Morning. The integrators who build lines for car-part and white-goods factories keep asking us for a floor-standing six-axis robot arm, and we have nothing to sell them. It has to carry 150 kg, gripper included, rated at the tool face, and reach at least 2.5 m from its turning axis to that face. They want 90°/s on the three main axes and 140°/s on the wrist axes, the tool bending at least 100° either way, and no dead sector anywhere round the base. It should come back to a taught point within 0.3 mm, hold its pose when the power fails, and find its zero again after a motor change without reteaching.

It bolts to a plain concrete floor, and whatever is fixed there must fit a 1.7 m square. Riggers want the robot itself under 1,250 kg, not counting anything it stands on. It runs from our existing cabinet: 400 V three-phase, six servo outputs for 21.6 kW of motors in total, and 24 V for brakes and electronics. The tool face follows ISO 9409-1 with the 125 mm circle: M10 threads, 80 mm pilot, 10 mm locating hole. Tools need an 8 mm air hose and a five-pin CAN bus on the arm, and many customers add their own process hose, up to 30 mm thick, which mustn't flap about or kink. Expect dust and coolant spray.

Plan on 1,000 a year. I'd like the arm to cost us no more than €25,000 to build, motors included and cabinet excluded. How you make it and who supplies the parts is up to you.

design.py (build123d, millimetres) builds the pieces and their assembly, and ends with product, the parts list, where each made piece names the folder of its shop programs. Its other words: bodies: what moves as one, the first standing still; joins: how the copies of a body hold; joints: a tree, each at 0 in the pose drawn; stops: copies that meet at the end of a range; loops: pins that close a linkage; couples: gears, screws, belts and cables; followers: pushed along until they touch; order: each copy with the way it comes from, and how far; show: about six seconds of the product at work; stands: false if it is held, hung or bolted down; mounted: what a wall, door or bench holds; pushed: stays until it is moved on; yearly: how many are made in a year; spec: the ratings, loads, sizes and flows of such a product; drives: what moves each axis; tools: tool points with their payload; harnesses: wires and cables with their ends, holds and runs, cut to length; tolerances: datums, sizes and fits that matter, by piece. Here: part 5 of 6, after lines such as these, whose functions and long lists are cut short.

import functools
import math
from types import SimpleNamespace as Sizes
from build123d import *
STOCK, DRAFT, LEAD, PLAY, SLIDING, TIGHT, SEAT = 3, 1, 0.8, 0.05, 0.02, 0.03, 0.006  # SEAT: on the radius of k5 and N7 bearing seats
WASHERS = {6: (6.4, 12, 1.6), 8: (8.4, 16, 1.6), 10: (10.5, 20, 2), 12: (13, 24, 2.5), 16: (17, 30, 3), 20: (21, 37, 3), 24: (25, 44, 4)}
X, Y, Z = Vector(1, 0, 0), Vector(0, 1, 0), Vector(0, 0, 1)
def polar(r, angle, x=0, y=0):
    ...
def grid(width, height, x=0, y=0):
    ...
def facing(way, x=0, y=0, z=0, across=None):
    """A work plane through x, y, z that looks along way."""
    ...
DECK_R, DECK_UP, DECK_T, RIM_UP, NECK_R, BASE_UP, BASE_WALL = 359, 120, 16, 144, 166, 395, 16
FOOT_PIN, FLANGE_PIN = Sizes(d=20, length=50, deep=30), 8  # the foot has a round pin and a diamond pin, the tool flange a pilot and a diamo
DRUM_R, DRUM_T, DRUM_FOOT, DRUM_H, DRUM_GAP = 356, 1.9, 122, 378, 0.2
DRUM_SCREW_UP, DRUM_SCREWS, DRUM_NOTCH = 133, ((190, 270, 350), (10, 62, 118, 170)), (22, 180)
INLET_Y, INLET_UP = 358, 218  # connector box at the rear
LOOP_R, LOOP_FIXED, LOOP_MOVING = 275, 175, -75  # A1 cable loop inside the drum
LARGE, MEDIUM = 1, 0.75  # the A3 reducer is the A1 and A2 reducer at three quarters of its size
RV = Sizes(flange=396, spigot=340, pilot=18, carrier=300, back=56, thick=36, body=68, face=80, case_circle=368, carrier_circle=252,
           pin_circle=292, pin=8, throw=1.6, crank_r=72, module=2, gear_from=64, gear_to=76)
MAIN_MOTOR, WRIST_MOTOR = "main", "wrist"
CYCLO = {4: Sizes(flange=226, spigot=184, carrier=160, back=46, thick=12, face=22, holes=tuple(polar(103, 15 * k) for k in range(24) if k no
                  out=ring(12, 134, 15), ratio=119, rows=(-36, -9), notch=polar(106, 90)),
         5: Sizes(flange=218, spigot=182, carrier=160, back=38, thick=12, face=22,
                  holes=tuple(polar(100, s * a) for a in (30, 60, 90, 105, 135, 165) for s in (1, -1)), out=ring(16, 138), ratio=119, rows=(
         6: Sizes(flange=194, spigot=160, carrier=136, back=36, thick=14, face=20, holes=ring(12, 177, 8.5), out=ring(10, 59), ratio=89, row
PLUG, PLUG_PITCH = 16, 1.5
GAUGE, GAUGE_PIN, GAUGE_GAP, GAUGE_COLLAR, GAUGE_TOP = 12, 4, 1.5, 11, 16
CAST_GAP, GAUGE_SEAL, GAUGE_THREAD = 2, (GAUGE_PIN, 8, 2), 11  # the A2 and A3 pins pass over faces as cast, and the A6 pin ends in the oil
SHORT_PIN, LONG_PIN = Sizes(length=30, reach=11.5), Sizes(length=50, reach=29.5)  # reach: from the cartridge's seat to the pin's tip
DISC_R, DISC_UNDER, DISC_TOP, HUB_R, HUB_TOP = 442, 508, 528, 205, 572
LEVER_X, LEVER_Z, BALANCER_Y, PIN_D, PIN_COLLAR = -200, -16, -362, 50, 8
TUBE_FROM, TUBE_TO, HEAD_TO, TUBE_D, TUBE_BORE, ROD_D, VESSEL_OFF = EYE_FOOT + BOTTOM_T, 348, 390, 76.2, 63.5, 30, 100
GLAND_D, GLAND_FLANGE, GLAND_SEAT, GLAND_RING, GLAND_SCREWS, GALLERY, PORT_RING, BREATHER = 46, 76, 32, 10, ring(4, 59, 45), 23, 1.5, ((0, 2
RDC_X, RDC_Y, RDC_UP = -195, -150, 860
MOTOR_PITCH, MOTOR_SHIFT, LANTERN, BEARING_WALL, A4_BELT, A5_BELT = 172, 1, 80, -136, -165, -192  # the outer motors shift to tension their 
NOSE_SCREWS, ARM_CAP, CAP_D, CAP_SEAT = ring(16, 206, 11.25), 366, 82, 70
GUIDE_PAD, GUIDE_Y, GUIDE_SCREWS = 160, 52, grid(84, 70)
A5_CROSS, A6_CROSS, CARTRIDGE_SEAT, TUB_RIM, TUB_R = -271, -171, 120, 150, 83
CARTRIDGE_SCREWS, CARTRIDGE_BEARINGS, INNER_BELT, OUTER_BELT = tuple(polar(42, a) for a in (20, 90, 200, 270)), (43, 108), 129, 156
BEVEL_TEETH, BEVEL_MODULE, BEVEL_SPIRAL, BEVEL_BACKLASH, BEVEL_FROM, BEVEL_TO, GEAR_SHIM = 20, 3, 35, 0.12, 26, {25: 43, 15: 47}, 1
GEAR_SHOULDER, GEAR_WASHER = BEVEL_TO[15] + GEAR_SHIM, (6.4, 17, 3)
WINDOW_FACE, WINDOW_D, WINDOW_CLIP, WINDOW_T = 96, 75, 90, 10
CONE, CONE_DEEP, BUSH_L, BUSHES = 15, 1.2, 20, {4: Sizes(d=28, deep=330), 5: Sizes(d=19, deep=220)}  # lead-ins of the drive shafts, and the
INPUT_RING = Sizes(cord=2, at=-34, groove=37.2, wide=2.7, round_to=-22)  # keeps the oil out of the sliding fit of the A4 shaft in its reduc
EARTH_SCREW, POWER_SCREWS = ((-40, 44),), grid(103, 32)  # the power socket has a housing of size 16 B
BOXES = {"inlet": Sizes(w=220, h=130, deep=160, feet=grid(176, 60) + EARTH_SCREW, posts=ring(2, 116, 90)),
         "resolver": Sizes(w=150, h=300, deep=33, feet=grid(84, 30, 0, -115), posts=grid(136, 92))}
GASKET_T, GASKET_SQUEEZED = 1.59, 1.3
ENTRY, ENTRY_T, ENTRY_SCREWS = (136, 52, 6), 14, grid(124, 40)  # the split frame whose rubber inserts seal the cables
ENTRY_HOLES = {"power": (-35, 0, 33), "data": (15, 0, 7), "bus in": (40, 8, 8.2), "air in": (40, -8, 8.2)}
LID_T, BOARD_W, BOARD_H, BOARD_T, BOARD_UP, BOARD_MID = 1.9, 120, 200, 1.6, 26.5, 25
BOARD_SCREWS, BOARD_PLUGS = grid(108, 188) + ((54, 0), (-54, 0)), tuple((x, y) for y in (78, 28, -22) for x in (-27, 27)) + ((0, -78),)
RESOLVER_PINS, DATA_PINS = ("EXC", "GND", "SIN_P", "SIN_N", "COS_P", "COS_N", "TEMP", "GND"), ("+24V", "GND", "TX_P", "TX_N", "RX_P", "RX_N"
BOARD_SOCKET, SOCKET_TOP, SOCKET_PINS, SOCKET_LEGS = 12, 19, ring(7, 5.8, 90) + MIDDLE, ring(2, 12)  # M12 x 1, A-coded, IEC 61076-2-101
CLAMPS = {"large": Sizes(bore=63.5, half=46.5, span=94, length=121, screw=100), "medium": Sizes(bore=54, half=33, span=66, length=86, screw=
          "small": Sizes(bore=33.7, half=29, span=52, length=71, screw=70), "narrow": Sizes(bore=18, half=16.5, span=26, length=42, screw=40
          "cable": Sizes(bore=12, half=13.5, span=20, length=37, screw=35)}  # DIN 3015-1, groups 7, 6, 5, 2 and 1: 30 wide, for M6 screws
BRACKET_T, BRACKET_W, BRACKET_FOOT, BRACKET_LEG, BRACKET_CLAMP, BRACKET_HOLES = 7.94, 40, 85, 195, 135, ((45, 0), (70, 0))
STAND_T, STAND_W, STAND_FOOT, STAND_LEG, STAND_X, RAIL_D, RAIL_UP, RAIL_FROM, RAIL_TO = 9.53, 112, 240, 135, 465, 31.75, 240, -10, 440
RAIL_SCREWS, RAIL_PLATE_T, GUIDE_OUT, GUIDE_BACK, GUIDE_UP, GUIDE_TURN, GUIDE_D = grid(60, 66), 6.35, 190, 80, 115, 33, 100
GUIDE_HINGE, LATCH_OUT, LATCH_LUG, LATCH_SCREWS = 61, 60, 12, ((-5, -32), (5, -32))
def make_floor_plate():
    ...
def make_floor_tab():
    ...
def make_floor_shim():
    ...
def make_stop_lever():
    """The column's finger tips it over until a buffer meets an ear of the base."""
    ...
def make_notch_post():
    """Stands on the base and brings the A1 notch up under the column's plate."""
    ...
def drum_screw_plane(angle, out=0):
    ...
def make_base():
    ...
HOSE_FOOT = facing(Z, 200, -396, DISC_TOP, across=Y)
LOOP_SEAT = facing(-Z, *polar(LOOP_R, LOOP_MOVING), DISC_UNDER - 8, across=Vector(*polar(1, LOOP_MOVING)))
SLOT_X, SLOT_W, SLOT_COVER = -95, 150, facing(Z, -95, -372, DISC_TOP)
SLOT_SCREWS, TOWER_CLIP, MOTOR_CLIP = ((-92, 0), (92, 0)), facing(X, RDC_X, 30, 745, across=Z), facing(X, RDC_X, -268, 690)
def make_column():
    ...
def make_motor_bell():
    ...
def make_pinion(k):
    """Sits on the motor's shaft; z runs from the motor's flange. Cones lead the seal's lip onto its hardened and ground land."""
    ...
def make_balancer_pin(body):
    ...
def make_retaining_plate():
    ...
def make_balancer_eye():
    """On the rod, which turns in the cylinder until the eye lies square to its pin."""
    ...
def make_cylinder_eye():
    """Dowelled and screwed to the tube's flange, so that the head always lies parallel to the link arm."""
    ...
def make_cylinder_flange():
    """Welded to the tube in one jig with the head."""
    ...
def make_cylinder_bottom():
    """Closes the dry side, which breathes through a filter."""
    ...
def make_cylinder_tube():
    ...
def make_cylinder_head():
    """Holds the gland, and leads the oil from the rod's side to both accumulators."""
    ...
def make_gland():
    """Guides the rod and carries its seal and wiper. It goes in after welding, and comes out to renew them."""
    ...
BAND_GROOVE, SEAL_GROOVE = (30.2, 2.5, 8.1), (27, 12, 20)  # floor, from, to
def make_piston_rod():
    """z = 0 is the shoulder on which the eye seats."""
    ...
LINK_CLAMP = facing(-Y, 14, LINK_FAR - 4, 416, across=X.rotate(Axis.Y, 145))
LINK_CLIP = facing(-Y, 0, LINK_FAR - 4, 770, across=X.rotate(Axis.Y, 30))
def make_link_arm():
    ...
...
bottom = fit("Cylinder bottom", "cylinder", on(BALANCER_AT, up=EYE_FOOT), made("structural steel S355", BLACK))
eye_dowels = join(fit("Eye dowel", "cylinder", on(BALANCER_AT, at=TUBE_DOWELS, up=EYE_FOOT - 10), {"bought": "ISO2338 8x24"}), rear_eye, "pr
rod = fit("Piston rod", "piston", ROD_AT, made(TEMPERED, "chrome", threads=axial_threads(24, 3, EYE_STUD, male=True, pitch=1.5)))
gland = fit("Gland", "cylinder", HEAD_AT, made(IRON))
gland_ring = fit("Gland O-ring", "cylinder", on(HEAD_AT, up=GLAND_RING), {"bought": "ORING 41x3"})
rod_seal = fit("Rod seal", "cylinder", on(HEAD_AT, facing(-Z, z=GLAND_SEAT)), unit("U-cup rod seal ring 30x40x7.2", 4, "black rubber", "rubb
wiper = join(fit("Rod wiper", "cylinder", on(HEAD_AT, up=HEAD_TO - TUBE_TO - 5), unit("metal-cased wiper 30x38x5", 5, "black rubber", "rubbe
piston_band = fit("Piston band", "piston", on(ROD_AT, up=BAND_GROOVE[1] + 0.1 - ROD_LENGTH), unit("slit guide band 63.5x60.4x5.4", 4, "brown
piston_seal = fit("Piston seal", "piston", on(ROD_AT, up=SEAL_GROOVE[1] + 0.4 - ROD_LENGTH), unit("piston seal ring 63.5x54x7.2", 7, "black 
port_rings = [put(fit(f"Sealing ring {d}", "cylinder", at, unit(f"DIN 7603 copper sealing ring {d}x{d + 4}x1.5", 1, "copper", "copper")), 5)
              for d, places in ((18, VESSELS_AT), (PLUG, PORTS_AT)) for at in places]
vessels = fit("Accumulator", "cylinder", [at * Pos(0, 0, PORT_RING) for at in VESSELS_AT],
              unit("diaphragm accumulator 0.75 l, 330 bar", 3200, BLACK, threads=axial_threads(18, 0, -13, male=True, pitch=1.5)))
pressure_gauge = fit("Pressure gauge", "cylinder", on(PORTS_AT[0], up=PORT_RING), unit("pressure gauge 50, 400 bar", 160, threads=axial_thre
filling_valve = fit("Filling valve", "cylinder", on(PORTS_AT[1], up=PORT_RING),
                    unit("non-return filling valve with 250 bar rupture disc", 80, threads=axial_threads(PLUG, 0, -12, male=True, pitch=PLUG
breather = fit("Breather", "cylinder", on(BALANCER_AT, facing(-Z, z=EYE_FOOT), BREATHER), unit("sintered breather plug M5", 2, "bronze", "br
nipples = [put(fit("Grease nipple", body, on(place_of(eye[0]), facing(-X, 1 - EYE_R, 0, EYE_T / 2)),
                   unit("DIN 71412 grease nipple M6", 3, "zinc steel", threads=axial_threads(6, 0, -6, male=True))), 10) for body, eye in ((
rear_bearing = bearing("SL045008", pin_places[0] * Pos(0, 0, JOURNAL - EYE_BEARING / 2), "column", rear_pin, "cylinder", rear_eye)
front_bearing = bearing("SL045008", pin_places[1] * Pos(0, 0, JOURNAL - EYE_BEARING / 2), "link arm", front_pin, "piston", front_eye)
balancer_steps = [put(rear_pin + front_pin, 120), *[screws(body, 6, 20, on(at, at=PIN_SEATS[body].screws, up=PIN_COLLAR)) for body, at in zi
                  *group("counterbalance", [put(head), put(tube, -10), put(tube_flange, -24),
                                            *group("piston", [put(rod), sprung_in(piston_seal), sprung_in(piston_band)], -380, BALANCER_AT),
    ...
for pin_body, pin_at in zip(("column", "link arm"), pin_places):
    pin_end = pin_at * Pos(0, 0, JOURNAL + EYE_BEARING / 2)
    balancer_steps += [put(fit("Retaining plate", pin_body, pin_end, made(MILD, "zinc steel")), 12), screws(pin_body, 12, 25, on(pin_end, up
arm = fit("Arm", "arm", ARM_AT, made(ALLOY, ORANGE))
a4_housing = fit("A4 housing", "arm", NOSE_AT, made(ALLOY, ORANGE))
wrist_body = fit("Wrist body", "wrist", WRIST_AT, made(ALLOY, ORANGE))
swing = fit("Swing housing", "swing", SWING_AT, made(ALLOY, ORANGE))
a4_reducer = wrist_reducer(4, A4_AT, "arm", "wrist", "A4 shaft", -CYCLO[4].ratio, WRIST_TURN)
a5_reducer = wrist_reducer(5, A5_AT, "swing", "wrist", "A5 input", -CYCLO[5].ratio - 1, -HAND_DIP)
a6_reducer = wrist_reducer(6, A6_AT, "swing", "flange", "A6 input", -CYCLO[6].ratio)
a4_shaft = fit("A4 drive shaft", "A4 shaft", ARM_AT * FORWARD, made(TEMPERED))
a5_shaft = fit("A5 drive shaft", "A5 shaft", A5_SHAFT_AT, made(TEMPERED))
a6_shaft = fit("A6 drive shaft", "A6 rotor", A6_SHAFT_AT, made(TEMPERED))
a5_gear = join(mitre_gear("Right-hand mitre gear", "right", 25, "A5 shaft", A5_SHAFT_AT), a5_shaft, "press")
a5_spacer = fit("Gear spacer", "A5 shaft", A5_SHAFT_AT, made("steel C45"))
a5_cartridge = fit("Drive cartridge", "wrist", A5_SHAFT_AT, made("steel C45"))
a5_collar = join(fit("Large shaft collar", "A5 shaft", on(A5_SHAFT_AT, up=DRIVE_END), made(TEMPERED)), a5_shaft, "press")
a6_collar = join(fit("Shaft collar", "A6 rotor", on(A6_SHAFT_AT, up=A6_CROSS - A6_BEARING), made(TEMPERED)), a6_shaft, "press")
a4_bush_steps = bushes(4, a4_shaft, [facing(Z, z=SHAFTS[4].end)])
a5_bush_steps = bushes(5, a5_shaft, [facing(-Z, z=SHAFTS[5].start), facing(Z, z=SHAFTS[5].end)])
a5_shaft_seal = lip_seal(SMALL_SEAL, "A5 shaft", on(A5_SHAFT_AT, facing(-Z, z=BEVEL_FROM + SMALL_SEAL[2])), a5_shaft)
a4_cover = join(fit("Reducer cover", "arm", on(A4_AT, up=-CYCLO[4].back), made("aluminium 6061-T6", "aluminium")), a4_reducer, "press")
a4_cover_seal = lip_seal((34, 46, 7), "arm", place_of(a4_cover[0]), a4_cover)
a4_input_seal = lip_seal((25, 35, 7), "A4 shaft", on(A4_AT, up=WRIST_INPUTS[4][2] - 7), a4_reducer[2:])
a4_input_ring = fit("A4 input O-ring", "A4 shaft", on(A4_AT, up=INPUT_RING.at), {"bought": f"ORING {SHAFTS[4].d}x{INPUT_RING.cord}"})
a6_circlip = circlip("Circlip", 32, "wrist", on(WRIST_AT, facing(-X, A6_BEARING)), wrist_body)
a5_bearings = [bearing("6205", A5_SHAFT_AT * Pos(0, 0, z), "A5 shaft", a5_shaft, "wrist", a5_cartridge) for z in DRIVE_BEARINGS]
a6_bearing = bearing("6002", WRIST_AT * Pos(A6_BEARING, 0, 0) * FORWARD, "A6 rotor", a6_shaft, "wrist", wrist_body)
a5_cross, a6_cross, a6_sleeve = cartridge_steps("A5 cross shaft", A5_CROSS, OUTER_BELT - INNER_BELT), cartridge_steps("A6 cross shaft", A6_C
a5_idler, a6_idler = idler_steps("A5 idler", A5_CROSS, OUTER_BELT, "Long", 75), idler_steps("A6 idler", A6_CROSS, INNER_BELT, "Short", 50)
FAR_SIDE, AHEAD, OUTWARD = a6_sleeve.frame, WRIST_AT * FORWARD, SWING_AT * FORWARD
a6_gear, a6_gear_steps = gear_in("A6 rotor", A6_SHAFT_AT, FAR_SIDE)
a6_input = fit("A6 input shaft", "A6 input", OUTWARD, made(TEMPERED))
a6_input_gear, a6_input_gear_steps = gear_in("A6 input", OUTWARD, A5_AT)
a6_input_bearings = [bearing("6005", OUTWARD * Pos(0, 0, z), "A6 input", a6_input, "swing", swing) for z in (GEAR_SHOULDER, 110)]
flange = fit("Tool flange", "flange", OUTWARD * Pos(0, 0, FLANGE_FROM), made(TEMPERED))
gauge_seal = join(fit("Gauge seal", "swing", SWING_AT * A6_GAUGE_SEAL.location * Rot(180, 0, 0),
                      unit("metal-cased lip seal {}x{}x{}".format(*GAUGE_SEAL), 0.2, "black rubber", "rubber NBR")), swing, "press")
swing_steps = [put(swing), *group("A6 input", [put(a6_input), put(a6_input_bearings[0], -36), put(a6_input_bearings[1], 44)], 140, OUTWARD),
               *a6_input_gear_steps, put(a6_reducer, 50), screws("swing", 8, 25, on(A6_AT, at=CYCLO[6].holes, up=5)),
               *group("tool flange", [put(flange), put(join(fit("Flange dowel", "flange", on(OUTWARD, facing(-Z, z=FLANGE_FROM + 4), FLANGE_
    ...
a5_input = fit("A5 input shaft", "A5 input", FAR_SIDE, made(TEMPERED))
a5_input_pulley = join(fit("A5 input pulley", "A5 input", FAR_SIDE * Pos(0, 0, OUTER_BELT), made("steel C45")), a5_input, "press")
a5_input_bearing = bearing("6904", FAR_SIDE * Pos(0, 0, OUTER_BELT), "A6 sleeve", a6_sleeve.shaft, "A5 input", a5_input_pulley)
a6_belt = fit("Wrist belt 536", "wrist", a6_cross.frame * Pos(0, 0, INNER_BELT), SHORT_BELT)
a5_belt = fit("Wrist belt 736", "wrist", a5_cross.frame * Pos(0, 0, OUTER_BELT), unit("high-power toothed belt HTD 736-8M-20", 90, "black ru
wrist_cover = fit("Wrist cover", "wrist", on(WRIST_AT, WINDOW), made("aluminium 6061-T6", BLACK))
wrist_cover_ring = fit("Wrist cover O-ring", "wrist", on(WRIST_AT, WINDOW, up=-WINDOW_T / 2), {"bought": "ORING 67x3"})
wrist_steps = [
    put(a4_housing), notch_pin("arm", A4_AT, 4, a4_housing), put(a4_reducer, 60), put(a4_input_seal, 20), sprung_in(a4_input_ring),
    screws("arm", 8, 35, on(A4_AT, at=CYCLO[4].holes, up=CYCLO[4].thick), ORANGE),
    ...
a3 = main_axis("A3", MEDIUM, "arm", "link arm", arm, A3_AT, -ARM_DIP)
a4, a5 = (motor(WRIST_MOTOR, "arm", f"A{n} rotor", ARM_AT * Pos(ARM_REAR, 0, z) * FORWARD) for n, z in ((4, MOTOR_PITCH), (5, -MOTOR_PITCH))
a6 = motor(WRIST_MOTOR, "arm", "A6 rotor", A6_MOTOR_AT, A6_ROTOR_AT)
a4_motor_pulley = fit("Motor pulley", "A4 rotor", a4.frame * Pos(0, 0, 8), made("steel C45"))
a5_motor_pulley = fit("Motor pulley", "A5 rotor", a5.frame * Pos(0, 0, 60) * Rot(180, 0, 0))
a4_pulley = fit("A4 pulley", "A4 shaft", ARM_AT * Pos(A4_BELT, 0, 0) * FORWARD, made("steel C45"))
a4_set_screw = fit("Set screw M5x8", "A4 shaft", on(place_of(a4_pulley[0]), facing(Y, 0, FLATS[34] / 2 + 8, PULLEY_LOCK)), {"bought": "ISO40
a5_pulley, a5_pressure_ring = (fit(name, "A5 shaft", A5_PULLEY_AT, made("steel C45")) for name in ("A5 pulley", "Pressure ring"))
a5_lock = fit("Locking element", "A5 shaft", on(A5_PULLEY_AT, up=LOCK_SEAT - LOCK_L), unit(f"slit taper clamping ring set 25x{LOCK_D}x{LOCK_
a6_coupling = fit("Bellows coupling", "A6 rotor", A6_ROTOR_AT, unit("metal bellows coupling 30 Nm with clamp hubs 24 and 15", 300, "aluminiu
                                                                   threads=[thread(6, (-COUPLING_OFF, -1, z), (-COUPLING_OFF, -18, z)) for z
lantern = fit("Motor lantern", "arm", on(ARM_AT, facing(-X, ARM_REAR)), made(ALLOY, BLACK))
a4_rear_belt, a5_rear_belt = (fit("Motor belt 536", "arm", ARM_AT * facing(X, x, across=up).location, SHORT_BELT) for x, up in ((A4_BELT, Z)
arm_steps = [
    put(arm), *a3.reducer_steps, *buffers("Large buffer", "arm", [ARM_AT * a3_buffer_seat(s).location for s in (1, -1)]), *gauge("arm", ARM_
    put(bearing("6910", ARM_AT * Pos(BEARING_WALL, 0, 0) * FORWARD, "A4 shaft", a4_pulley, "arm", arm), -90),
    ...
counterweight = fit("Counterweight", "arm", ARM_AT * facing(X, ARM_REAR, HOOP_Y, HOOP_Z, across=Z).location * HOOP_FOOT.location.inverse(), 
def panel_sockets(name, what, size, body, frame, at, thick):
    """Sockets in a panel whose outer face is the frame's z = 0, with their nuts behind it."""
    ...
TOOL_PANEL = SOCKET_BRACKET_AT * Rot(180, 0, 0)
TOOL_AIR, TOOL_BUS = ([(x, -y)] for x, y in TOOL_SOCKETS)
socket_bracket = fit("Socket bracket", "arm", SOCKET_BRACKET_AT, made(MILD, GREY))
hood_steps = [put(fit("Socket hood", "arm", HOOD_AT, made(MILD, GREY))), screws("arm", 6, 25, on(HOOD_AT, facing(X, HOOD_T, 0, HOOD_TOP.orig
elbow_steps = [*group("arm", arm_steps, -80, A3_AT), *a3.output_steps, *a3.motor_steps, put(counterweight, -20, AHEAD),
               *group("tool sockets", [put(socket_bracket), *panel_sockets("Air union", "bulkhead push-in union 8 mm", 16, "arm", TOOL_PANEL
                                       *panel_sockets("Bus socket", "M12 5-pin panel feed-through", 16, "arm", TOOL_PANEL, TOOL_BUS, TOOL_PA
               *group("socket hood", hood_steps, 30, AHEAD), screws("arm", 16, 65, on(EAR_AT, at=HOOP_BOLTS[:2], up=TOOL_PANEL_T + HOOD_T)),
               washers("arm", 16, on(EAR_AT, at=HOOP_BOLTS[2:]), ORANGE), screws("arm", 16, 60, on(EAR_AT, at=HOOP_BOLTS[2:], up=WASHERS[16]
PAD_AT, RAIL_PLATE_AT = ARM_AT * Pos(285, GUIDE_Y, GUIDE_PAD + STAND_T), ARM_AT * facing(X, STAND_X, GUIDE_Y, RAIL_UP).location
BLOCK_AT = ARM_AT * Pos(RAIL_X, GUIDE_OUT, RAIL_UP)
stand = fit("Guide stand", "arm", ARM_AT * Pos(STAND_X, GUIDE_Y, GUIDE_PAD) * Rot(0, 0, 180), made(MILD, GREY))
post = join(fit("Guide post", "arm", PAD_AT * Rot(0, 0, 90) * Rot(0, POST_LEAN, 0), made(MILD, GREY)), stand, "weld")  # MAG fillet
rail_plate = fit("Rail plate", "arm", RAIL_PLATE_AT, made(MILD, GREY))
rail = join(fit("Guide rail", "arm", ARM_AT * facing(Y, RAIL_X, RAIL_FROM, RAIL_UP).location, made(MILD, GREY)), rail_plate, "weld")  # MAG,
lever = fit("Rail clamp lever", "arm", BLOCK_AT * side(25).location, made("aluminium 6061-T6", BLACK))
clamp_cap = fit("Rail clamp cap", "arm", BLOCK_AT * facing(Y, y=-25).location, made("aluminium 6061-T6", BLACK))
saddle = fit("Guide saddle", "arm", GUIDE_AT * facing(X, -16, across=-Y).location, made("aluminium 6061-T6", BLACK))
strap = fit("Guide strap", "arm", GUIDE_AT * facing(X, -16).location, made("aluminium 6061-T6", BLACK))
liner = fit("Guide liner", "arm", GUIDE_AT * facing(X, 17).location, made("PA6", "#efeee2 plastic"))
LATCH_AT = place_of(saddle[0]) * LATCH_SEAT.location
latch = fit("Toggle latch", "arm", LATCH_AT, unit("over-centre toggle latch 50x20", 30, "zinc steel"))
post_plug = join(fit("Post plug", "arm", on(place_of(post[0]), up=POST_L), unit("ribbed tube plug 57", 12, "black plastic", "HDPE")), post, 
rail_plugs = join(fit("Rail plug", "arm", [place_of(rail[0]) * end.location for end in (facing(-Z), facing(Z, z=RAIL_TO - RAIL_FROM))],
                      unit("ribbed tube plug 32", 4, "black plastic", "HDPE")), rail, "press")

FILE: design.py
guide_steps = [*group("guide stand", [put(stand), put(post, 20, ARM_AT), put(post_plug, 16)], 30, ARM_AT), screws("arm", 10, 25, on(PAD_AT, at=GUIDE_SCREWS)),
               *group("guide rail", [put(rail_plate), put(rail, 20, AHEAD), *[put([plug], 16) for plug in rail_plugs]], 30, AHEAD), screws("arm", 8, 16, on(RAIL_PLATE_AT, at=RAIL_SCREWS, up=RAIL_PLATE_T)),
               *group("hose guide", [put(lever), put(saddle, 20, ARM_AT), screws("arm", 12, 45, on(BLOCK_AT, facing(-Z, -GUIDE_BACK, 0, 0.5))), put(liner, 60, ARM_AT),
                                     put(strap, 60, ARM_AT), screws("arm", 6, 30, on(place_of(saddle[0]), at=((GUIDE_HINGE, 0),), up=32), "zinc steel"),
                                     put(latch, 12), screws("arm", 4, 8, on(LATCH_AT, at=LATCH_SCREWS, up=2), "zinc steel"),
                                     screws("arm", 6, 10, on(place_of(saddle[0]), at=STEM_SCREWS, up=32), "zinc steel")], 40, ARM_AT),
               put(clamp_cap, -30, ARM_AT), screws("arm", 8, 55, on(BLOCK_AT, at=grid(54, 28), up=28))]

# ---------------------------------------------------------------- boxes, clamps and drum
# Gaskets, sealed sockets and a cable entry frame close both boxes against dust and spray.
INLET_AT = BASE_AT * facing(Y, 0, INLET_Y, INLET_UP).location
INLET_PANEL = INLET_AT * Pos(0, 0, BOXES["inlet"].deep + GASKET_SQUEEZED + LID_T)
RDC_AT = COLUMN_AT * facing(X, RDC_X, RDC_Y, RDC_UP).location
BOARD_AT, RDC_LID = RDC_AT * Pos(0, BOARD_MID, BOARD_UP), RDC_AT * Pos(0, 0, BOXES["resolver"].deep + GASKET_SQUEEZED)
POWER_AT = INLET_PANEL * Pos(*INLET_SOCKETS[0])
power_socket = fit("Power socket", "base", POWER_AT, unit("heavy-duty bulkhead socket size 16 B, 40 contacts 16 A 500 V", 320, "grey paint", "aluminium"))
entry_frame = fit("Cable entry frame", "base", INLET_AT, unit("split cable gland frame IP65 with rubber grommets", 90, "black plastic", "PA6"))
earth_screw = fit("Earth screw", "base", on(INLET_AT, at=EARTH_SCREW, up=6 + WASHERS[6][2]), {"bought": "ISO4762 M6x16", "finish": "zinc steel"})
board = fit("Resolver board", "column", BOARD_AT, made("FR4", "green"))
board_sockets = join(fit("Board socket", "column", on(BOARD_AT, at=BOARD_PLUGS, up=BOARD_T),
                         unit("M12 8-pin panel connector for boards, screened, IP67", 12, "nickel", "brass", threads=axial_threads(BOARD_SOCKET, 6, SOCKET_TOP, male=True, pitch=1))), board, "solder")
socket_nuts = fit("Panel nut M12", "column", on(RDC_LID * Pos(0, BOARD_MID), at=BOARD_PLUGS, up=LID_T),
                  unit("lock nut M12x1", 2, "nickel", "brass", threads=axial_threads(BOARD_SOCKET, 0, 3, pitch=1)))
box_steps = [put(fit("Resolver box", "column", RDC_AT, made(ALLOY, BLACK)), 30),
             from_the_side({**screws("column", 6, 16, on(RDC_AT, at=BOXES["resolver"].feet, up=6)), "travel": 60}, Z, 320),
             *group("resolver board", [put(board), put(board_sockets, 6)], 20, BOARD_AT),
             from_the_side({**screws("column", 3, 8, on(BOARD_AT, at=BOARD_SCREWS, up=BOARD_T)), "travel": 30}, Z, 320),
             put(fit("Resolver gasket", "column", on(RDC_AT, up=BOXES["resolver"].deep), made("rubber NBR", "black rubber")), 20),
             put(fit("Resolver lid", "column", RDC_LID, made("steel DC01", BLACK)), 20), screws("column", 5, 12, on(RDC_LID, at=lid_holes("resolver"), up=LID_T)), put(socket_nuts, 14),
             *group("connector box", [put(fit("Connector box", "base", INLET_AT, made(ALLOY, BLACK))), put(entry_frame, -20),
                                      screws("base", 4, 20, on(INLET_AT, facing(-Z, z=-ENTRY_T), ENTRY_SCREWS))], 30, INLET_AT),
             screws("base", 6, 16, on(INLET_AT, at=BOXES["inlet"].feet[:4], up=6)),
             washers("base", 6, on(INLET_AT, at=EARTH_SCREW, up=6)), put(earth_screw, 17)]
panel_steps = [put(fit("Panel gasket", "base", on(INLET_AT, up=BOXES["inlet"].deep), made("rubber NBR", "black rubber")), 20),
               *group("connector panel", [put(fit("Connector panel", "base", INLET_PANEL * Pos(0, 0, -LID_T), made("steel DC01", BLACK))), put(power_socket, 12),
                                          screws("base", 4, 10, on(POWER_AT, at=POWER_SCREWS, up=4)),
                                          put(fit("Nut M4", "base", on(POWER_AT, facing(-Z, z=-LID_T), POWER_SCREWS), {"bought": "ISO4032 M4"}), 8),
                                          *panel_sockets("Data socket", "M23 12-pin panel feed-through", 25, "base", INLET_PANEL, INLET_SOCKETS[1:2], LID_T),
                                          *panel_sockets("Bus socket", "M12 5-pin panel feed-through", 16, "base", INLET_PANEL, INLET_SOCKETS[2:3], LID_T),
                                          *panel_sockets("Air union", "bulkhead push-in union 8 mm", 16, "base", INLET_PANEL, INLET_SOCKETS[3:], LID_T)], 30, INLET_AT),
               screws("base", 5, 12, on(INLET_PANEL, at=lid_holes("inlet")))]


def bracket_clamp(body, frame):
    steps = [put(fit("Hose bracket", body, frame, made(MILD, BLACK)), 20), screws(body, 8, 20, on(frame, at=BRACKET_HOLES, up=BRACKET_T))]
    clamp = hose_clamp("large", body, frame * facing(-X, z=BRACKET_CLAMP, across=Z).location)
    clamp.steps[:0] = steps
    return clamp


clamps = {"base": hose_clamp("medium", "base", BASE_AT * Rot(0, 0, LOOP_FIXED) * Pos(LOOP_R, 0, DECK_UP + 8)),
          "plate": hose_clamp("medium", "column", COLUMN_AT * LOOP_SEAT.location),
          "column": bracket_clamp("column", COLUMN_AT * HOSE_FOOT.location), "link": bracket_clamp("link arm", LINK_AT * LINK_CLAMP.location),
          "elbow": hose_clamp("small", "link arm", LINK_AT * LINK_CLIP.location), "arm": hose_clamp("small", "arm", ARM_AT * ARM_CLIP.location),
          "tower": hose_clamp("narrow", "column", COLUMN_AT * TOWER_CLIP.location), "riser": hose_clamp("cable", "column", COLUMN_AT * MOTOR_CLIP.location),
          "top": hose_clamp("small", "arm", ARM_AT * TOP_CLIP.location)}

cover_steps = [put(fit("Slot cover", "column", on(COLUMN_AT, SLOT_COVER), made(MILD, ORANGE)), 10), screws("column", 6, 16, on(COLUMN_AT, SLOT_COVER, SLOT_SCREWS, 3.04)),
               put(fit("Front drum half", "base", BASE_AT, made("steel DC01", BLACK)), -450, BASE_AT * SIDEWAYS),
               put(fit("Rear drum half", "base", BASE_AT, made("steel DC01", BLACK)), 560, BASE_AT * SIDEWAYS),
               *[screws("base", 6, 12, on(BASE_AT, drum_screw_plane(a, DRUM_T))) for a in sum(DRUM_SCREWS, ())]]

ORDER = [*floor_steps, *pedestal_steps, *box_steps, *a1.motor_steps, *shoulder_steps, *balancer_steps, *elbow_steps, *[step for c in clamps.values() for step in c.steps],
         *[step for c in clamps.values() for step in c.closing], *panel_steps, *cover_steps, *guide_steps]


# ---------------------------------------------------------------- wiring
# The cabinet is left out: its floor cables plug into the connector panel at the rear of the base.
# 400 V three-phase from the cabinet's six servo drives: 10 A to each of A1 to A3 (6x2.5) and 6 A to each of A4 to A6 (6x1.5), with PE. The base has its own earth screw.
# 24 V from the cabinet's brake outputs: 1 A to each brake, in its motor's cable. The stop circuit cuts drives and brake supply, and the brakes close.
# 24 V, 0.4 A through the data cable to the resolver board, which has a resettable fuse, makes its own 3.3 V and answers over RS-422.
# One 8x0.25 cable from the board to each motor: excitation, sine, cosine and winding temperature. Its screen ends on the shells of both plugs.
# A fieldbus cable with 24 V, 2 A and an air hose run through to the tool sockets on the arm.
SERVOS, LOOP_TURN = dict(enumerate((a1, a2, a3, a4, a5, a6), 1)), 294


def led(frame, *spots):
    return [point(frame, *spot) for spot in spots]


def breakout(frame, spot, along):
    return {"at": point(frame, *spot), "along": way(frame, *along)}


def motor_end(axis, socket):
    servo = SERVOS[axis]
    mouth = servo.frame * socket_planes(servo.size)[socket].location
    return {"on": servo.cap[0], "by": ("M23 6", "M23 12")[socket], "at": point(mouth), "out": way(mouth), "row": way(mouth, 1, 0, 0), "keyed": f"sleeve marked A{axis}"}


def board_end(number):
    mouth = place_of(board_sockets[number - 1]) * Pos(0, 0, SOCKET_TOP)
    return {"on": board_sockets[number - 1], "by": "M12 8", "at": point(mouth), "out": way(mouth), "row": way(mouth, 1, 0, 0), "keyed": f"sleeve marked J{number}"}


def panel_end(panel, socket, kind, frame, at, behind, **more):
    return {"on": panel, "drawn": socket, "by": kind, "at": point(frame, *at, -behind), "out": way(frame, z=-1), **more}


def air_end(union, frame, at):
    return {"on": union, "by": "fitting", "at": point(frame, *at, -SOCKET_TAIL), "out": way(frame, z=-1)}


def power_cable(axis):
    section, d, amps = (2.5, 12, 10) if axis < 4 else (1.5, 10, 6)
    cores = (("U", "black", amps), ("V", "brown", amps), ("PE", "green-yellow", 0), ("BRAKE+", "red", 1), ("BRAKE-", "white", 1), ("W", "grey", amps))
    return {"kind": f"6x{section} screened robot cable 600 V", "d": d, "from": "power", "to": f"motor {axis}",
            "cores": [[net if net == "PE" else f"A{axis} {net}", str(6 * axis - 6 + pin), str(pin), *rest] for pin, (net, *rest) in enumerate(cores, 1)]}


def signal_cable(start, end, nets, amps, kind="8x0.25 screened twisted-pair robot cable", d=6.8):
    colours = ("white", "brown", "green", "yellow", "grey", "pink", "blue", "red")
    return {"kind": kind, "d": d, "from": start, "to": end, "cores": [[net, str(pin), str(pin), colours[pin - 1], amps if pin < 3 else 0.02] for pin, net in enumerate(nets, 1)]}


def resolver_cable(axis):
    return signal_cable(f"board {axis}", f"resolver {axis}", [resolver_net(pin, axis) for pin in RESOLVER_PINS], 0.05)


def bus_cable():
    """Pins as CiA 303-1 gives them for the five-pin M12 socket."""
    cores = (("BUS SCREEN", "grey", 0), ("BUS 24V", "red", 2), ("BUS 0V", "black", 2), ("CAN_H", "white", 0.02), ("CAN_L", "blue", 0.02))
    return {"kind": "5x0.5 screened twisted-pair robot cable violet", "d": 8, "from": "bus in", "to": "bus out",
            "cores": [[net, str(pin), str(pin), *rest] for pin, (net, *rest) in enumerate(cores, 1)]}


def drum_loop():
    """Along the deck, up through a half turn and back under the column's plate, on which the greased conduit slides."""
    low, high = DECK_UP + 8 + CLAMPS["medium"].half, DISC_UNDER - 8 - CLAMPS["medium"].half
    bend = [polar((high - low) / 2, a, 0, (high + low) / 2) for a in (-50, 0, 50)]
    spots = [*[(a, low) for a in (215, 255, LOOP_TURN)], *[(LOOP_TURN + math.degrees(s / LOOP_R), z) for s, z in bend], *[(a, high) for a in (LOOP_TURN, 245, 210)]]
    return led(BASE_AT, *[(*polar(LOOP_R, a), z) for a, z in spots])


def wrist_motor_run(axis, socket, length):
    z = {4: MOTOR_PITCH, 5: -MOTOR_PITCH, 6: 0}[axis] + (20, -20)[socket]
    spots = {4: [(-190, 150, z)], 5: [(-105 + 14 * socket, 165, 60), (-115 + 14 * socket, 165, z + 80), (-210, 150, z)], 6: [(-150, 170, z + 70), (-270, 125, z)]}[axis]
    return ["rear", length, *led(ARM_AT, *spots), f"{('motor', 'resolver')[socket]} {axis}"]


HARNESS = [{
    "name": "Robot cable set", "after": clamps["top"].lower,
    "ends": {"power": panel_end("Connector panel-1", power_socket[0], "heavy-duty 40", INLET_PANEL, INLET_SOCKETS[0], 6, amps=16),
             "earth": {"on": earth_screw[0], "by": "ring M6", "at": point(INLET_AT, *EARTH_SCREW[0], 6 + WASHERS[6][2]), "out": way(INLET_AT, 1, 0, 0), "row": way(INLET_AT)},
             "data": panel_end("Connector panel-1", "Data socket-1", "M23 12", INLET_PANEL, INLET_SOCKETS[1], SOCKET_TAIL),
             "bus in": panel_end("Connector panel-1", "Bus socket-2", "M12 5", INLET_PANEL, INLET_SOCKETS[2], SOCKET_TAIL),
             "bus out": panel_end(socket_bracket[0], "Bus socket-1", "M12 5", TOOL_PANEL, TOOL_BUS[0], SOCKET_TAIL),
             "air in": air_end("Air union-2", INLET_PANEL, INLET_SOCKETS[3]), "air out": air_end("Air union-1", TOOL_PANEL, TOOL_AIR[0]),
             **{f"board {n}": board_end(n) for n in range(2, 8)}, **{f"motor {n}": motor_end(n, 0) for n in SERVOS},
             **{f"resolver {n}": motor_end(n, 1) for n in range(2, 7)}},
    "holds": {**{name: clamp.hold for name, clamp in clamps.items()},
              **{f"{name} entry": {"by": entry_frame[0], **breakout(INLET_AT, (x, y, -ENTRY_T / 2), (0, 0, -1))} for name, (x, y, _) in ENTRY_HOLES.items()},
              "inlet": breakout(BASE_AT, (-135, 278, 205), (-1, -0.4, -0.15)), "slot": breakout(COLUMN_AT, (-85, -280, 505), (-0.7, -0.2, 0.7)),
              "merge": breakout(COLUMN_AT, (-135, -350, 570), (0, -1, 0.25)), "fan": breakout(COLUMN_AT, (-70, -190, 720), (-0.2, -0.3, -1)),
              "shoulder": breakout(COLUMN_AT, (270, 225, 680), (1, 0.7, -0.6)), "well": breakout(COLUMN_AT, (-146, -60, 735), (0.7, -1, -0.2)),
              "crown": breakout(ARM_AT, (130, -75, 205), (-1, 0.3, 0.35)), "rear": breakout(ARM_AT, (-60, 100, 235), (-0.4, 0.8, -0.3))},
    "runs": [*[[name, inside, f"{name} entry", outside, "inlet"] for name, inside, outside in (("power", 198, 140), ("data", 190, 185), ("bus in", 192, 212), ("air in", 192, 212))],
             ["power", 185, "earth"],
             {"via": ["inlet", 300, "base"], "cover": "sleeve"},
             {"via": ["base", 1618, *drum_loop(), "plate"], "cover": "conduit 42"},
             {"via": ["plate", 170, "slot", 119, "merge", 425, *led(COLUMN_AT, (-60, -450, 600), (80, -445, 655)), "column"], "cover": "sleeve"},
             {"via": ["column", 1160, *led(COLUMN_AT, (450, -440, 645), (550, -452, 648), (636, -464, 730), (656, -476, 860), (624, -478, 1020), (554, -470, 1155)), "link"],
              "cover": "conduit 48"},
             {"via": ["link", 390, "elbow"], "cover": "sleeve"},
             {"via": ["elbow", 820, *led(LINK_AT, (125, -390, 930), (265, -380, 975), (395, -310, 1075)), "arm"], "cover": "sleeve"},
             {"via": ["arm", 230, "crown", 132, "top", 144, "rear"], "cover": "sleeve"},
             ["crown", 310, "bus out"], ["crown", 305, "air out"],
             ["rear", 280, *led(ARM_AT, (-30, 240, 205)), "motor 3"], ["rear", 290, *led(ARM_AT, (0, 240, 205)), "resolver 3"],
             *[wrist_motor_run(axis, socket, length + 30 * socket) for axis, length in ((4, 360), (5, 675), (6, 540)) for socket in (0, 1)],
             ["slot", 216, "riser", 370, *led(COLUMN_AT, (-140, -270, 820), (-30, -255, 855)), "motor 1"], ["slot", 420, *led(COLUMN_AT, (-130, -250, 600), (-60, -150, 740)), "board 7"],
             ["slot", 355, *led(COLUMN_AT, (-140, -240, 600), (-135, -160, 690)), "well"], ["well", 365, *led(COLUMN_AT, (-100, -135, 750), (-55, -115, 890)), "board 2"],
             {"via": ["well", 100, "tower", 605, *led(COLUMN_AT, (-90, 170, 790), (100, 195, 790)), "shoulder"], "cover": "ties"},
             ["shoulder", 262, *led(COLUMN_AT, (360, 295, 630)), "motor 2"], ["shoulder", 215, *led(COLUMN_AT, (350, 295, 640)), "resolver 2"],
             {"via": ["merge", 245, "fan"], "cover": "ties"}, *[["fan", length, f"board {n}"] for n, length in enumerate((235, 245, 180, 195), 3)]],
    "wires": [["PE", "power.40", "earth.1", "2.5 mm2 green-yellow"]],
    "cables": [*[power_cable(n) for n in SERVOS], *[resolver_cable(n) for n in range(2, 7)], signal_cable("data", "board 7", DATA_PINS, 0.4),
               bus_cable(),
               {"kind": "PU hose 8x6 blue", "d": 8, "from": "air in", "to": "air out"}],
}, {
    "name": "A1 resolver lead", "after": clamps["top"].lower, "ends": {"board 1": board_end(1), "resolver 1": motor_end(1, 1)},
    "runs": [["board 1", 270, *led(COLUMN_AT, (-30, -240, 940)), "resolver 1"]], "cables": [resolver_cable(1)],
}]

if __name__ == "__main__":
    assembly = Compound(children=[
        *[at * make_floor_plate() for at in PLACES["Floor plate"]],  # Floor plate
        *[at * make_floor_tab() for at in PLACES["Floor tab"]],  # Floor tab
        *[at * make_floor_shim() for at in PLACES["Floor shim"]],  # Floor shim
        *[at * make_stud(20, 100) for at in PLACES["Anchor stud"]],  # Anchor stud
        *[at * make_ring(*WASHERS[20]) for at in PLACES["Washer M20"]],  # Washer M20
        *[at * make_hexagon(20, 30, 18) for at in PLACES["Nut M20"]],  # Nut M20
        *[at * make_dowel(FOOT_PIN.d + SLIDING, FOOT_PIN.length) for at in PLACES["Locating pin"]],  # Locating pin
        *[at * make_diamond_pin(FOOT_PIN.d) for at in PLACES["Diamond pin"]],  # Diamond pin
        *[at * make_base() for at in PLACES["Base"]],  # Base
        *[at * make_column() for at in PLACES["Column"]],  # Column
        *[at * make_motor_bell() for at in PLACES["Motor bell"]],  # Motor bell
        *[at * make_reducer_case(LARGE) for at in PLACES["Large reducer case"]],  # Large reducer case
        *[at * make_reducer_carrier(LARGE) for at in PLACES["Large reducer carrier"]],  # Large reducer carrier
        *[at * make_ring(272.1 * LARGE, 316 * LARGE, 19.9 * LARGE) for at in PLACES["Large reducer main bearing"]],  # Large reducer main bearing
        *[at * make_lip_seal(RV.carrier * LARGE, 324 * LARGE, 12 * LARGE, 1.3 * LARGE) for at in PLACES["Large reducer seal"]],  # Large reducer seal
        *[at * make_reducer_crank(LARGE) for at in PLACES["Large reducer crankshaft"]],  # Large reducer crankshaft
        *[at * make_reducer_disc(LARGE) for at in PLACES["Large reducer cycloid disc"]],  # Large reducer cycloid disc
        *[at * make_motor_stator(MAIN_MOTOR) for at in PLACES["Main motor stator"]],  # Main motor stator
        *[at * make_motor_rotor(MAIN_MOTOR) for at in PLACES["Main motor rotor"]],  # Main motor rotor
        *[at * make_motor_brake(MAIN_MOTOR) for at in PLACES["Main motor brake"]],  # Main motor brake
        *[at * make_motor_resolver(MAIN_MOTOR) for at in PLACES["Main motor resolver"]],  # Main motor resolver
        *[at * make_motor_cap(MAIN_MOTOR) for at in PLACES["Main motor end cap"]],  # Main motor end cap
        *[at * make_pinion(LARGE) for at in PLACES["Large pinion"]],  # Large pinion
        *[at * make_lip_seal(50, 72.3, 8, 0.5) for at in PLACES["Shaft seal 50"]],  # Shaft seal 50
        *[at * make_screw(12, 55) for at in PLACES["Screw M12x55"]],  # Screw M12x55
        *[at * make_screw(16, 55) for at in PLACES["Screw M16x55"]],  # Screw M16x55
        *[at * make_set_screw(PLUG, 10) for at in PLACES["Pipe plug"]],  # Pipe plug
        *[at * make_set_screw(8, 8) for at in PLACES["Set screw M8x8"]],  # Set screw M8x8
        *[at * make_screw(12, 35) for at in PLACES["Screw M12x35"]],  # Screw M12x35
        *[at * make_stop_lever() for at in PLACES["Stop lever"]],  # Stop lever
        *[at * make_shoulder_screw() for at in PLACES["Shoulder screw"]],  # Shoulder screw
        *[at * make_buffer("Large buffer") for at in PLACES["Large buffer"]],  # Large buffer
        *[at * make_stud(10, 30) for at in PLACES["Post stud"]],  # Post stud
        *[at * make_notch_post() for at in PLACES["Notch post"]],  # Notch post
        *[at * make_screw(8, 20) for at in PLACES["Screw M8x20"]],  # Screw M8x20
        *[at * make_ring(*WASHERS[24]) for at in PLACES["Washer M24"]],  # Washer M24
        *[at * make_hexagon(24, 36, 15, 80) for at in PLACES["Foot bolt"]],  # Foot bolt
        *[at * make_link_arm() for at in PLACES["Link arm"]],  # Link arm
        *[at * make_spring_pin() for at in PLACES["Hub dowel"]],  # Hub dowel
        *[at * make_hub_plate(LARGE) for at in PLACES["Large hub plate"]],  # Large hub plate
        *[at * make_screw(16, 65) for at in PLACES["Screw M16x65"]],  # Screw M16x65
        *[at * make_hexagon(PLUG, 22, 8, 12) for at in PLACES["Oil plug"]],  # Oil plug
        *[at * make_cap(CAP_SEAT, CAP_D) for at in PLACES["Access cap"]],  # Access cap
        *[at * make_gauge_cartridge() for at in PLACES["Gauge cartridge"]],  # Gauge cartridge

        *[at * make_gauge_pin(LONG_PIN.length) for at in PLACES["Gauge pin 50"]],  # Gauge pin 50
        *[at * make_gauge_cap() for at in PLACES["Gauge cap"]],  # Gauge cap
        *[at * make_gauge_collar() for at in PLACES["Gauge collar"]],  # Gauge collar
        *[at * make_gauge_spring() for at in PLACES["Gauge spring"]],  # Gauge spring
        *[at * make_ring(GAUGE_PIN + TIGHT, 7 + 2 * SEAT, 3) for at in PLACES["Gauge bush"]],  # Gauge bush
        *[at * make_ring(*WASHERS[10]) for at in PLACES["Washer M10"]],  # Washer M10
        *[at * make_screw(10, 16) for at in PLACES["Screw M10x16"]],  # Screw M10x16
        *[at * make_cap(PIN_D, PIN_D + 8) for at in PLACES["Pivot cap"]],  # Pivot cap
        *[at * make_balancer_pin("column") for at in PLACES["Tower pin"]],  # Tower pin
        *[at * make_balancer_pin("link arm") for at in PLACES["Balancer pin"]],  # Balancer pin
        *[at * make_balancer_eye() for at in PLACES["Balancer eye"]],  # Balancer eye
        *[at * make_cylinder_tube() for at in PLACES["Cylinder tube"]],  # Cylinder tube
        *[at * make_cylinder_head() for at in PLACES["Cylinder head"]],  # Cylinder head
        *[at * make_cylinder_bottom() for at in PLACES["Cylinder bottom"]],  # Cylinder bottom
        *[at * make_cylinder_flange() for at in PLACES["Cylinder flange"]],  # Cylinder flange
        *[at * make_cylinder_eye() for at in PLACES["Cylinder eye"]],  # Cylinder eye
        *[at * make_dowel(8.02, 24) for at in PLACES["Eye dowel"]],  # Eye dowel
        *[at * make_screw(10, 45) for at in PLACES["Screw M10x45"]],  # Screw M10x45
        *[at * make_piston_rod() for at in PLACES["Piston rod"]],  # Piston rod
        *[at * make_gland() for at in PLACES["Gland"]],  # Gland
        *[at * make_o_ring(41, 3) for at in PLACES["Gland O-ring"]],  # Gland O-ring
        *[at * make_lip_seal(ROD_D, 40.3, 7.2, 0.6) for at in PLACES["Rod seal"]],  # Rod seal
        *[at * make_lip_seal(ROD_D, 38.3, 5, 0.4) for at in PLACES["Rod wiper"]],  # Rod wiper
        *[at * make_ring(2 * BAND_GROOVE[0], TUBE_BORE - PLAY, 5.4) for at in PLACES["Piston band"]],  # Piston band
        *[at * make_piston_seal() for at in PLACES["Piston seal"]],  # Piston seal
        *[at * make_ring(18.2, 22, PORT_RING) for at in PLACES["Sealing ring 18"]],  # Sealing ring 18
        *[at * make_ring(16.2, 20, PORT_RING) for at in PLACES["Sealing ring 16"]],  # Sealing ring 16
        *[at * make_accumulator() for at in PLACES["Accumulator"]],  # Accumulator
        *[at * make_pressure_gauge() for at in PLACES["Pressure gauge"]],  # Pressure gauge
        *[at * make_filling_valve() for at in PLACES["Filling valve"]],  # Filling valve
        *[at * make_hexagon(5, 8, 5, 4.5) for at in PLACES["Breather"]],  # Breather
        *[at * make_grease_nipple() for at in PLACES["Grease nipple"]],  # Grease nipple
        *[at * make_bearing_ring(*BEARINGS["SL045008"][:3], False) for at in PLACES["Bearing SL045008 inner ring"]],  # Bearing SL045008 inner ring
        *[at * make_bearing_ring(*BEARINGS["SL045008"][:3], True) for at in PLACES["Bearing SL045008 outer ring"]],  # Bearing SL045008 outer ring
        *[at * make_screw(6, 20) for at in PLACES["Screw M6x20"]],  # Screw M6x20
        *[at * make_screw(6, 16) for at in PLACES["Screw M6x16"]],  # Screw M6x16
        *[at * make_retaining_plate() for at in PLACES["Retaining plate"]],  # Retaining plate
        *[at * make_screw(12, 25) for at in PLACES["Screw M12x25"]],  # Screw M12x25
        *[at * make_arm() for at in PLACES["Arm"]],  # Arm
        *[at * make_a4_housing() for at in PLACES["A4 housing"]],  # A4 housing
        *[at * make_wrist_body() for at in PLACES["Wrist body"]],  # Wrist body
        *[at * make_swing_housing() for at in PLACES["Swing housing"]],  # Swing housing
        *[at * make_wrist_reducer_case(4) for at in PLACES["A4 reducer case"]],  # A4 reducer case
        *[at * make_wrist_reducer_output(4) for at in PLACES["A4 reducer output"]],  # A4 reducer output
        *[at * make_wrist_reducer_input(4) for at in PLACES["A4 reducer input"]],  # A4 reducer input
        *[at * make_ring(CYCLO[4].carrier - 7.9, CYCLO[4].carrier + 14, 13) for at in PLACES["A4 reducer bearing"]],  # A4 reducer bearing
        *[at * make_lip_seal(CYCLO[4].carrier, CYCLO[4].carrier + 12, 6, 0.7) for at in PLACES["A4 reducer seal"]],  # A4 reducer seal
        *[at * make_wrist_reducer_case(5) for at in PLACES["A5 reducer case"]],  # A5 reducer case
        *[at * make_wrist_reducer_output(5) for at in PLACES["A5 reducer output"]],  # A5 reducer output
        *[at * make_wrist_reducer_input(5) for at in PLACES["A5 reducer input"]],  # A5 reducer input
        *[at * make_ring(CYCLO[5].carrier - 7.9, CYCLO[5].carrier + 14, 13) for at in PLACES["A5 reducer bearing"]],  # A5 reducer bearing
        *[at * make_lip_seal(CYCLO[5].carrier, CYCLO[5].carrier + 12, 6, 0.7) for at in PLACES["A5 reducer seal"]],  # A5 reducer seal
        *[at * make_wrist_reducer_case(6) for at in PLACES["A6 reducer case"]],  # A6 reducer case
        *[at * make_wrist_reducer_output(6) for at in PLACES["A6 reducer output"]],  # A6 reducer output
        *[at * make_wrist_reducer_input(6) for at in PLACES["A6 reducer input"]],  # A6 reducer input
        *[at * make_ring(CYCLO[6].carrier - 7.9, CYCLO[6].carrier + 14, 13) for at in PLACES["A6 reducer bearing"]],  # A6 reducer bearing
        *[at * make_lip_seal(CYCLO[6].carrier, CYCLO[6].carrier + 12, 6, 0.7) for at in PLACES["A6 reducer seal"]],  # A6 reducer seal
        *[at * make_drive_shaft(4) for at in PLACES["A4 drive shaft"]],  # A4 drive shaft
        *[at * make_drive_shaft(5) for at in PLACES["A5 drive shaft"]],  # A5 drive shaft
        *[at * make_drive_shaft(6) for at in PLACES["A6 drive shaft"]],  # A6 drive shaft
        *[at * make_mitre_gear(25, "left") for at in PLACES["Mitre gear"]],  # Mitre gear
        *[at * make_mitre_gear(25, "right") for at in PLACES["Right-hand mitre gear"]],  # Right-hand mitre gear
        *[at * make_mitre_gear(15, "right") for at in PLACES["Small bore mitre gear"]],  # Small bore mitre gear
        *[at * make_ring(*GEAR_WASHER) for at in PLACES["Gear washer"]],  # Gear washer
        *[at * make_shaft_collar(15) for at in PLACES["Shaft collar"]],  # Shaft collar
        *[at * make_shaft_collar(25) for at in PLACES["Large shaft collar"]],  # Large shaft collar
        *[at * make_gear_spacer() for at in PLACES["Gear spacer"]],  # Gear spacer
        *[at * make_bush(25, BUSHES[4].d) for at in PLACES["A5 shaft bush"]],  # A5 shaft bush
        *[at * make_bush(15, BUSHES[5].d) for at in PLACES["A6 shaft bush"]],  # A6 shaft bush
        *[at * make_lip_seal(15, 21.2, 3, 0.3) for at in PLACES["Shaft seal 15x21"]],  # Shaft seal 15x21
        *[at * make_reducer_cover() for at in PLACES["Reducer cover"]],  # Reducer cover
        *[at * make_lip_seal(34, 46.3, 7, 0.5) for at in PLACES["Shaft seal 34x46"]],  # Shaft seal 34x46
        *[at * make_lip_seal(25, 35.3, 7, 0.5) for at in PLACES["Shaft seal 25x35"]],  # Shaft seal 25x35
        *[at * make_o_ring(SHAFTS[4].d, INPUT_RING.cord) for at in PLACES["A4 input O-ring"]],  # A4 input O-ring
        *[at * make_circlip(32) for at in PLACES["Circlip"]],  # Circlip
        *[at * make_circlip(WINDOW_D) for at in PLACES["Cover circlip"]],  # Cover circlip
        *[at * make_bearing_ring(*BEARINGS["6205"][:3], False) for at in PLACES["Bearing 6205 inner ring"]],  # Bearing 6205 inner ring
        *[at * make_bearing_ring(*BEARINGS["6205"][:3], True) for at in PLACES["Bearing 6205 outer ring"]],  # Bearing 6205 outer ring
        *[at * make_bearing_ring(*BEARINGS["6002"][:3], False) for at in PLACES["Bearing 6002 inner ring"]],  # Bearing 6002 inner ring
        *[at * make_bearing_ring(*BEARINGS["6002"][:3], True) for at in PLACES["Bearing 6002 outer ring"]],  # Bearing 6002 outer ring
        *[at * make_cartridge() for at in PLACES["Cartridge"]],  # Cartridge
        *[at * make_drive_cartridge() for at in PLACES["Drive cartridge"]],  # Drive cartridge
        *[at * make_cartridge_shim() for at in PLACES["Cartridge shim"]],  # Cartridge shim
        *[at * make_o_ring(65, 3) for at in PLACES["Cartridge O-ring"]],  # Cartridge O-ring
        *[at * make_cross_shaft() for at in PLACES["Cross shaft"]],  # Cross shaft
        *[at * make_pulley(OUTER_BELT - INNER_BELT) for at in PLACES["Hub pulley"]],  # Hub pulley
        *[at * make_bearing_ring(*BEARINGS["6005"][:3], False) for at in PLACES["Bearing 6005 inner ring"]],  # Bearing 6005 inner ring
        *[at * make_bearing_ring(*BEARINGS["6005"][:3], True) for at in PLACES["Bearing 6005 outer ring"]],  # Bearing 6005 outer ring
        *[at * make_lip_seal(25, 47.3, 7, 0.5) for at in PLACES["Shaft seal 25x47"]],  # Shaft seal 25x47
        *[at * make_pulley() for at in PLACES["Pulley"]],  # Pulley
        *[at * make_cross_shaft(True) for at in PLACES["Hollow cross shaft"]],  # Hollow cross shaft
        *[at * make_idler_post(OUTER_BELT) for at in PLACES["Long idler post"]],  # Long idler post
        *[at * make_idler_pulley() for at in PLACES["Idler pulley"]],  # Idler pulley
        *[at * make_bearing_ring(*BEARINGS["6806"][:3], False) for at in PLACES["Bearing 6806 inner ring"]],  # Bearing 6806 inner ring
        *[at * make_bearing_ring(*BEARINGS["6806"][:3], True) for at in PLACES["Bearing 6806 outer ring"]],  # Bearing 6806 outer ring
        *[at * make_screw(10, 75) for at in PLACES["Screw M10x75"]],  # Screw M10x75
        *[at * make_idler_post(INNER_BELT) for at in PLACES["Short idler post"]],  # Short idler post
        *[at * make_screw(10, 50) for at in PLACES["Screw M10x50"]],  # Screw M10x50
        *[at * make_a6_input_shaft() for at in PLACES["A6 input shaft"]],  # A6 input shaft
        *[at * make_tool_flange() for at in PLACES["Tool flange"]],  # Tool flange
        *[at * make_screw(8, 25) for at in PLACES["Screw M8x25"]],  # Screw M8x25
        *[at * make_diamond_pin(FLANGE_PIN) for at in PLACES["Flange dowel"]],  # Flange dowel
        *[at * make_screw(10, 25) for at in PLACES["Screw M10x25"]],  # Screw M10x25
        *[at * make_flange_cover() for at in PLACES["Flange cover"]],  # Flange cover
        *[at * make_bearing_ring(*BEARINGS["61914"][:3], False) for at in PLACES["Bearing 61914 inner ring"]],  # Bearing 61914 inner ring
        *[at * make_bearing_ring(*BEARINGS["61914"][:3], True) for at in PLACES["Bearing 61914 outer ring"]],  # Bearing 61914 outer ring
        *[at * make_lip_seal(70, 100.3, 10, 0.5) for at in PLACES["Shaft seal 70x100"]],  # Shaft seal 70x100
        *[at * make_lip_seal(GAUGE_PIN, GAUGE_SEAL[1] + 0.15, GAUGE_SEAL[2], 0.15) for at in PLACES["Gauge seal"]],  # Gauge seal
        *[at * make_notch_pin() for at in PLACES["Notch pin"]],  # Notch pin
        *[at * make_screw(8, 35) for at in PLACES["Painted screw M8x35"]],  # Painted screw M8x35
        *[at * make_ring(*WASHERS[8]) for at in PLACES["Painted washer M8"]],  # Painted washer M8
        *[at * make_screw(8, 10) for at in PLACES["Painted screw M8x10"]],  # Painted screw M8x10
        *[at * make_a5_input_shaft() for at in PLACES["A5 input shaft"]],  # A5 input shaft
        *[at * make_a5_input_pulley() for at in PLACES["A5 input pulley"]],  # A5 input pulley
        *[at * make_bearing_ring(*BEARINGS["6904"][:3], False) for at in PLACES["Bearing 6904 inner ring"]],  # Bearing 6904 inner ring
        *[at * make_bearing_ring(*BEARINGS["6904"][:3], True) for at in PLACES["Bearing 6904 outer ring"]],  # Bearing 6904 outer ring
        *[at * make_belt(-A6_CROSS, idler_centre(A6_CROSS)) for at in PLACES["Wrist belt 536"]],  # Wrist belt 536
        *[at * make_belt(-A5_CROSS, idler_centre(A5_CROSS)) for at in PLACES["Wrist belt 736"]],  # Wrist belt 736
        *[at * make_ring(15.1, 20, GEAR_SHIM) for at in PLACES["Gear shim 15"]],  # Gear shim 15
        *[at * make_screw(8, 65) for at in PLACES["Screw M8x65"]],  # Screw M8x65
        *[at * make_buffer("Wrist buffer") for at in PLACES["Wrist buffer"]],  # Wrist buffer
        *[at * make_a5_cover() for at in PLACES["A5 cover"]],  # A5 cover
        *[at * make_screw(8, 45) for at in PLACES["Painted screw M8x45"]],  # Painted screw M8x45
        *[at * make_side_cover() for at in PLACES["Side cover"]],  # Side cover

        *[at * make_wrist_cover() for at in PLACES["Wrist cover"]],  # Wrist cover
        *[at * make_o_ring(67, 3) for at in PLACES["Wrist cover O-ring"]],  # Wrist cover O-ring
        *[at * make_gauge_pin(SHORT_PIN.length) for at in PLACES["Gauge pin 30"]],  # Gauge pin 30
        *[at * make_reducer_case(MEDIUM) for at in PLACES["Medium reducer case"]],  # Medium reducer case
        *[at * make_reducer_carrier(MEDIUM) for at in PLACES["Medium reducer carrier"]],  # Medium reducer carrier
        *[at * make_ring(272.1 * MEDIUM, 316 * MEDIUM, 19.9 * MEDIUM) for at in PLACES["Medium reducer main bearing"]],  # Medium reducer main bearing
        *[at * make_lip_seal(RV.carrier * MEDIUM, 324 * MEDIUM, 12 * MEDIUM, 1.3 * MEDIUM) for at in PLACES["Medium reducer seal"]],  # Medium reducer seal
        *[at * make_reducer_crank(MEDIUM) for at in PLACES["Medium reducer crankshaft"]],  # Medium reducer crankshaft
        *[at * make_reducer_disc(MEDIUM) for at in PLACES["Medium reducer cycloid disc"]],  # Medium reducer cycloid disc
        *[at * make_pinion(MEDIUM) for at in PLACES["Medium pinion"]],  # Medium pinion
        *[at * make_lip_seal(30, 47.3, 7, 0.5) for at in PLACES["Shaft seal 30"]],  # Shaft seal 30
        *[at * make_screw(10, 55) for at in PLACES["Screw M10x55"]],  # Screw M10x55
        *[at * make_hub_plate(MEDIUM) for at in PLACES["Medium hub plate"]],  # Medium hub plate
        *[at * make_screw(12, 45) for at in PLACES["Screw M12x45"]],  # Screw M12x45
        *[at * make_motor_stator(WRIST_MOTOR) for at in PLACES["Wrist motor stator"]],  # Wrist motor stator
        *[at * make_motor_rotor(WRIST_MOTOR) for at in PLACES["Wrist motor rotor"]],  # Wrist motor rotor
        *[at * make_motor_brake(WRIST_MOTOR) for at in PLACES["Wrist motor brake"]],  # Wrist motor brake
        *[at * make_motor_resolver(WRIST_MOTOR) for at in PLACES["Wrist motor resolver"]],  # Wrist motor resolver
        *[at * make_motor_cap(WRIST_MOTOR) for at in PLACES["Wrist motor end cap"]],  # Wrist motor end cap
        *[at * make_motor_pulley() for at in PLACES["Motor pulley"]],  # Motor pulley
        *[at * make_a4_pulley() for at in PLACES["A4 pulley"]],  # A4 pulley
        *[at * make_set_screw(5, 8) for at in PLACES["Set screw M5x8"]],  # Set screw M5x8
        *[at * make_bellows_coupling() for at in PLACES["Bellows coupling"]],  # Bellows coupling
        *[at * make_belt(MOTOR_PITCH) for at in PLACES["Motor belt 536"]],  # Motor belt 536
        *[at * make_a5_pulley() for at in PLACES["A5 pulley"]],  # A5 pulley
        *[at * make_locking_element() for at in PLACES["Locking element"]],  # Locking element
        *[at * make_pressure_ring() for at in PLACES["Pressure ring"]],  # Pressure ring
        *[at * make_screw(5, 16) for at in PLACES["Screw M5x16"]],  # Screw M5x16
        *[at * make_bearing_ring(*BEARINGS["6910"][:3], False) for at in PLACES["Bearing 6910 inner ring"]],  # Bearing 6910 inner ring
        *[at * make_bearing_ring(*BEARINGS["6910"][:3], True) for at in PLACES["Bearing 6910 outer ring"]],  # Bearing 6910 outer ring
        *[at * make_nose_plate() for at in PLACES["Nose plate"]],  # Nose plate
        *[at * make_screw(10, 45) for at in PLACES["Painted screw M10x45"]],  # Painted screw M10x45
        *[at * make_bearing_ring(*BEARINGS["6905"][:3], False) for at in PLACES["Bearing 6905 inner ring"]],  # Bearing 6905 inner ring
        *[at * make_bearing_ring(*BEARINGS["6905"][:3], True) for at in PLACES["Bearing 6905 outer ring"]],  # Bearing 6905 outer ring
        *[at * make_screw(10, 30) for at in PLACES["Screw M10x30"]],  # Screw M10x30
        *[at * make_motor_lantern() for at in PLACES["Motor lantern"]],  # Motor lantern
        *[at * make_screw(10, 110) for at in PLACES["Screw M10x110"]],  # Screw M10x110
        *[at * make_counterweight() for at in PLACES["Counterweight"]],  # Counterweight
        *[at * make_socket_bracket() for at in PLACES["Socket bracket"]],  # Socket bracket
        *[at * make_panel_socket(16) for at in PLACES["Air union"]],  # Air union
        *[at * make_hexagon(16, 20, 4) for at in PLACES["Panel nut M16"]],  # Panel nut M16
        *[at * make_panel_socket(16) for at in PLACES["Bus socket"]],  # Bus socket
        *[at * make_socket_hood() for at in PLACES["Socket hood"]],  # Socket hood
        *[at * make_screw(6, 25) for at in PLACES["Screw M6x25"]],  # Screw M6x25
        *[at * make_ring(*WASHERS[16]) for at in PLACES["Painted washer M16"]],  # Painted washer M16
        *[at * make_screw(16, 60) for at in PLACES["Painted screw M16x60"]],  # Painted screw M16x60
        *[at * make_guide_stand() for at in PLACES["Guide stand"]],  # Guide stand
        *[at * make_guide_post() for at in PLACES["Guide post"]],  # Guide post
        *[at * make_rail_plate() for at in PLACES["Rail plate"]],  # Rail plate
        *[at * make_guide_rail() for at in PLACES["Guide rail"]],  # Guide rail
        *[at * make_rail_clamp(True) for at in PLACES["Rail clamp lever"]],  # Rail clamp lever
        *[at * make_rail_clamp(False) for at in PLACES["Rail clamp cap"]],  # Rail clamp cap
        *[at * make_guide_ring(True) for at in PLACES["Guide saddle"]],  # Guide saddle
        *[at * make_guide_ring(False) for at in PLACES["Guide strap"]],  # Guide strap
        *[at * make_guide_liner() for at in PLACES["Guide liner"]],  # Guide liner
        *[at * make_toggle_latch() for at in PLACES["Toggle latch"]],  # Toggle latch
        *[at * make_screw(4, 8) for at in PLACES["Screw M4x8"]],  # Screw M4x8
        *[at * make_tube_plug(POST_D) for at in PLACES["Post plug"]],  # Post plug
        *[at * make_tube_plug(RAIL_D) for at in PLACES["Rail plug"]],  # Rail plug
        *[at * make_screw(8, 16) for at in PLACES["Screw M8x16"]],  # Screw M8x16
        *[at * make_screw(6, 30) for at in PLACES["Screw M6x30"]],  # Screw M6x30
        *[at * make_screw(6, 10) for at in PLACES["Screw M6x10"]],  # Screw M6x10
        *[at * make_screw(8, 55) for at in PLACES["Screw M8x55"]],  # Screw M8x55
        *[at * make_power_socket() for at in PLACES["Power socket"]],  # Power socket
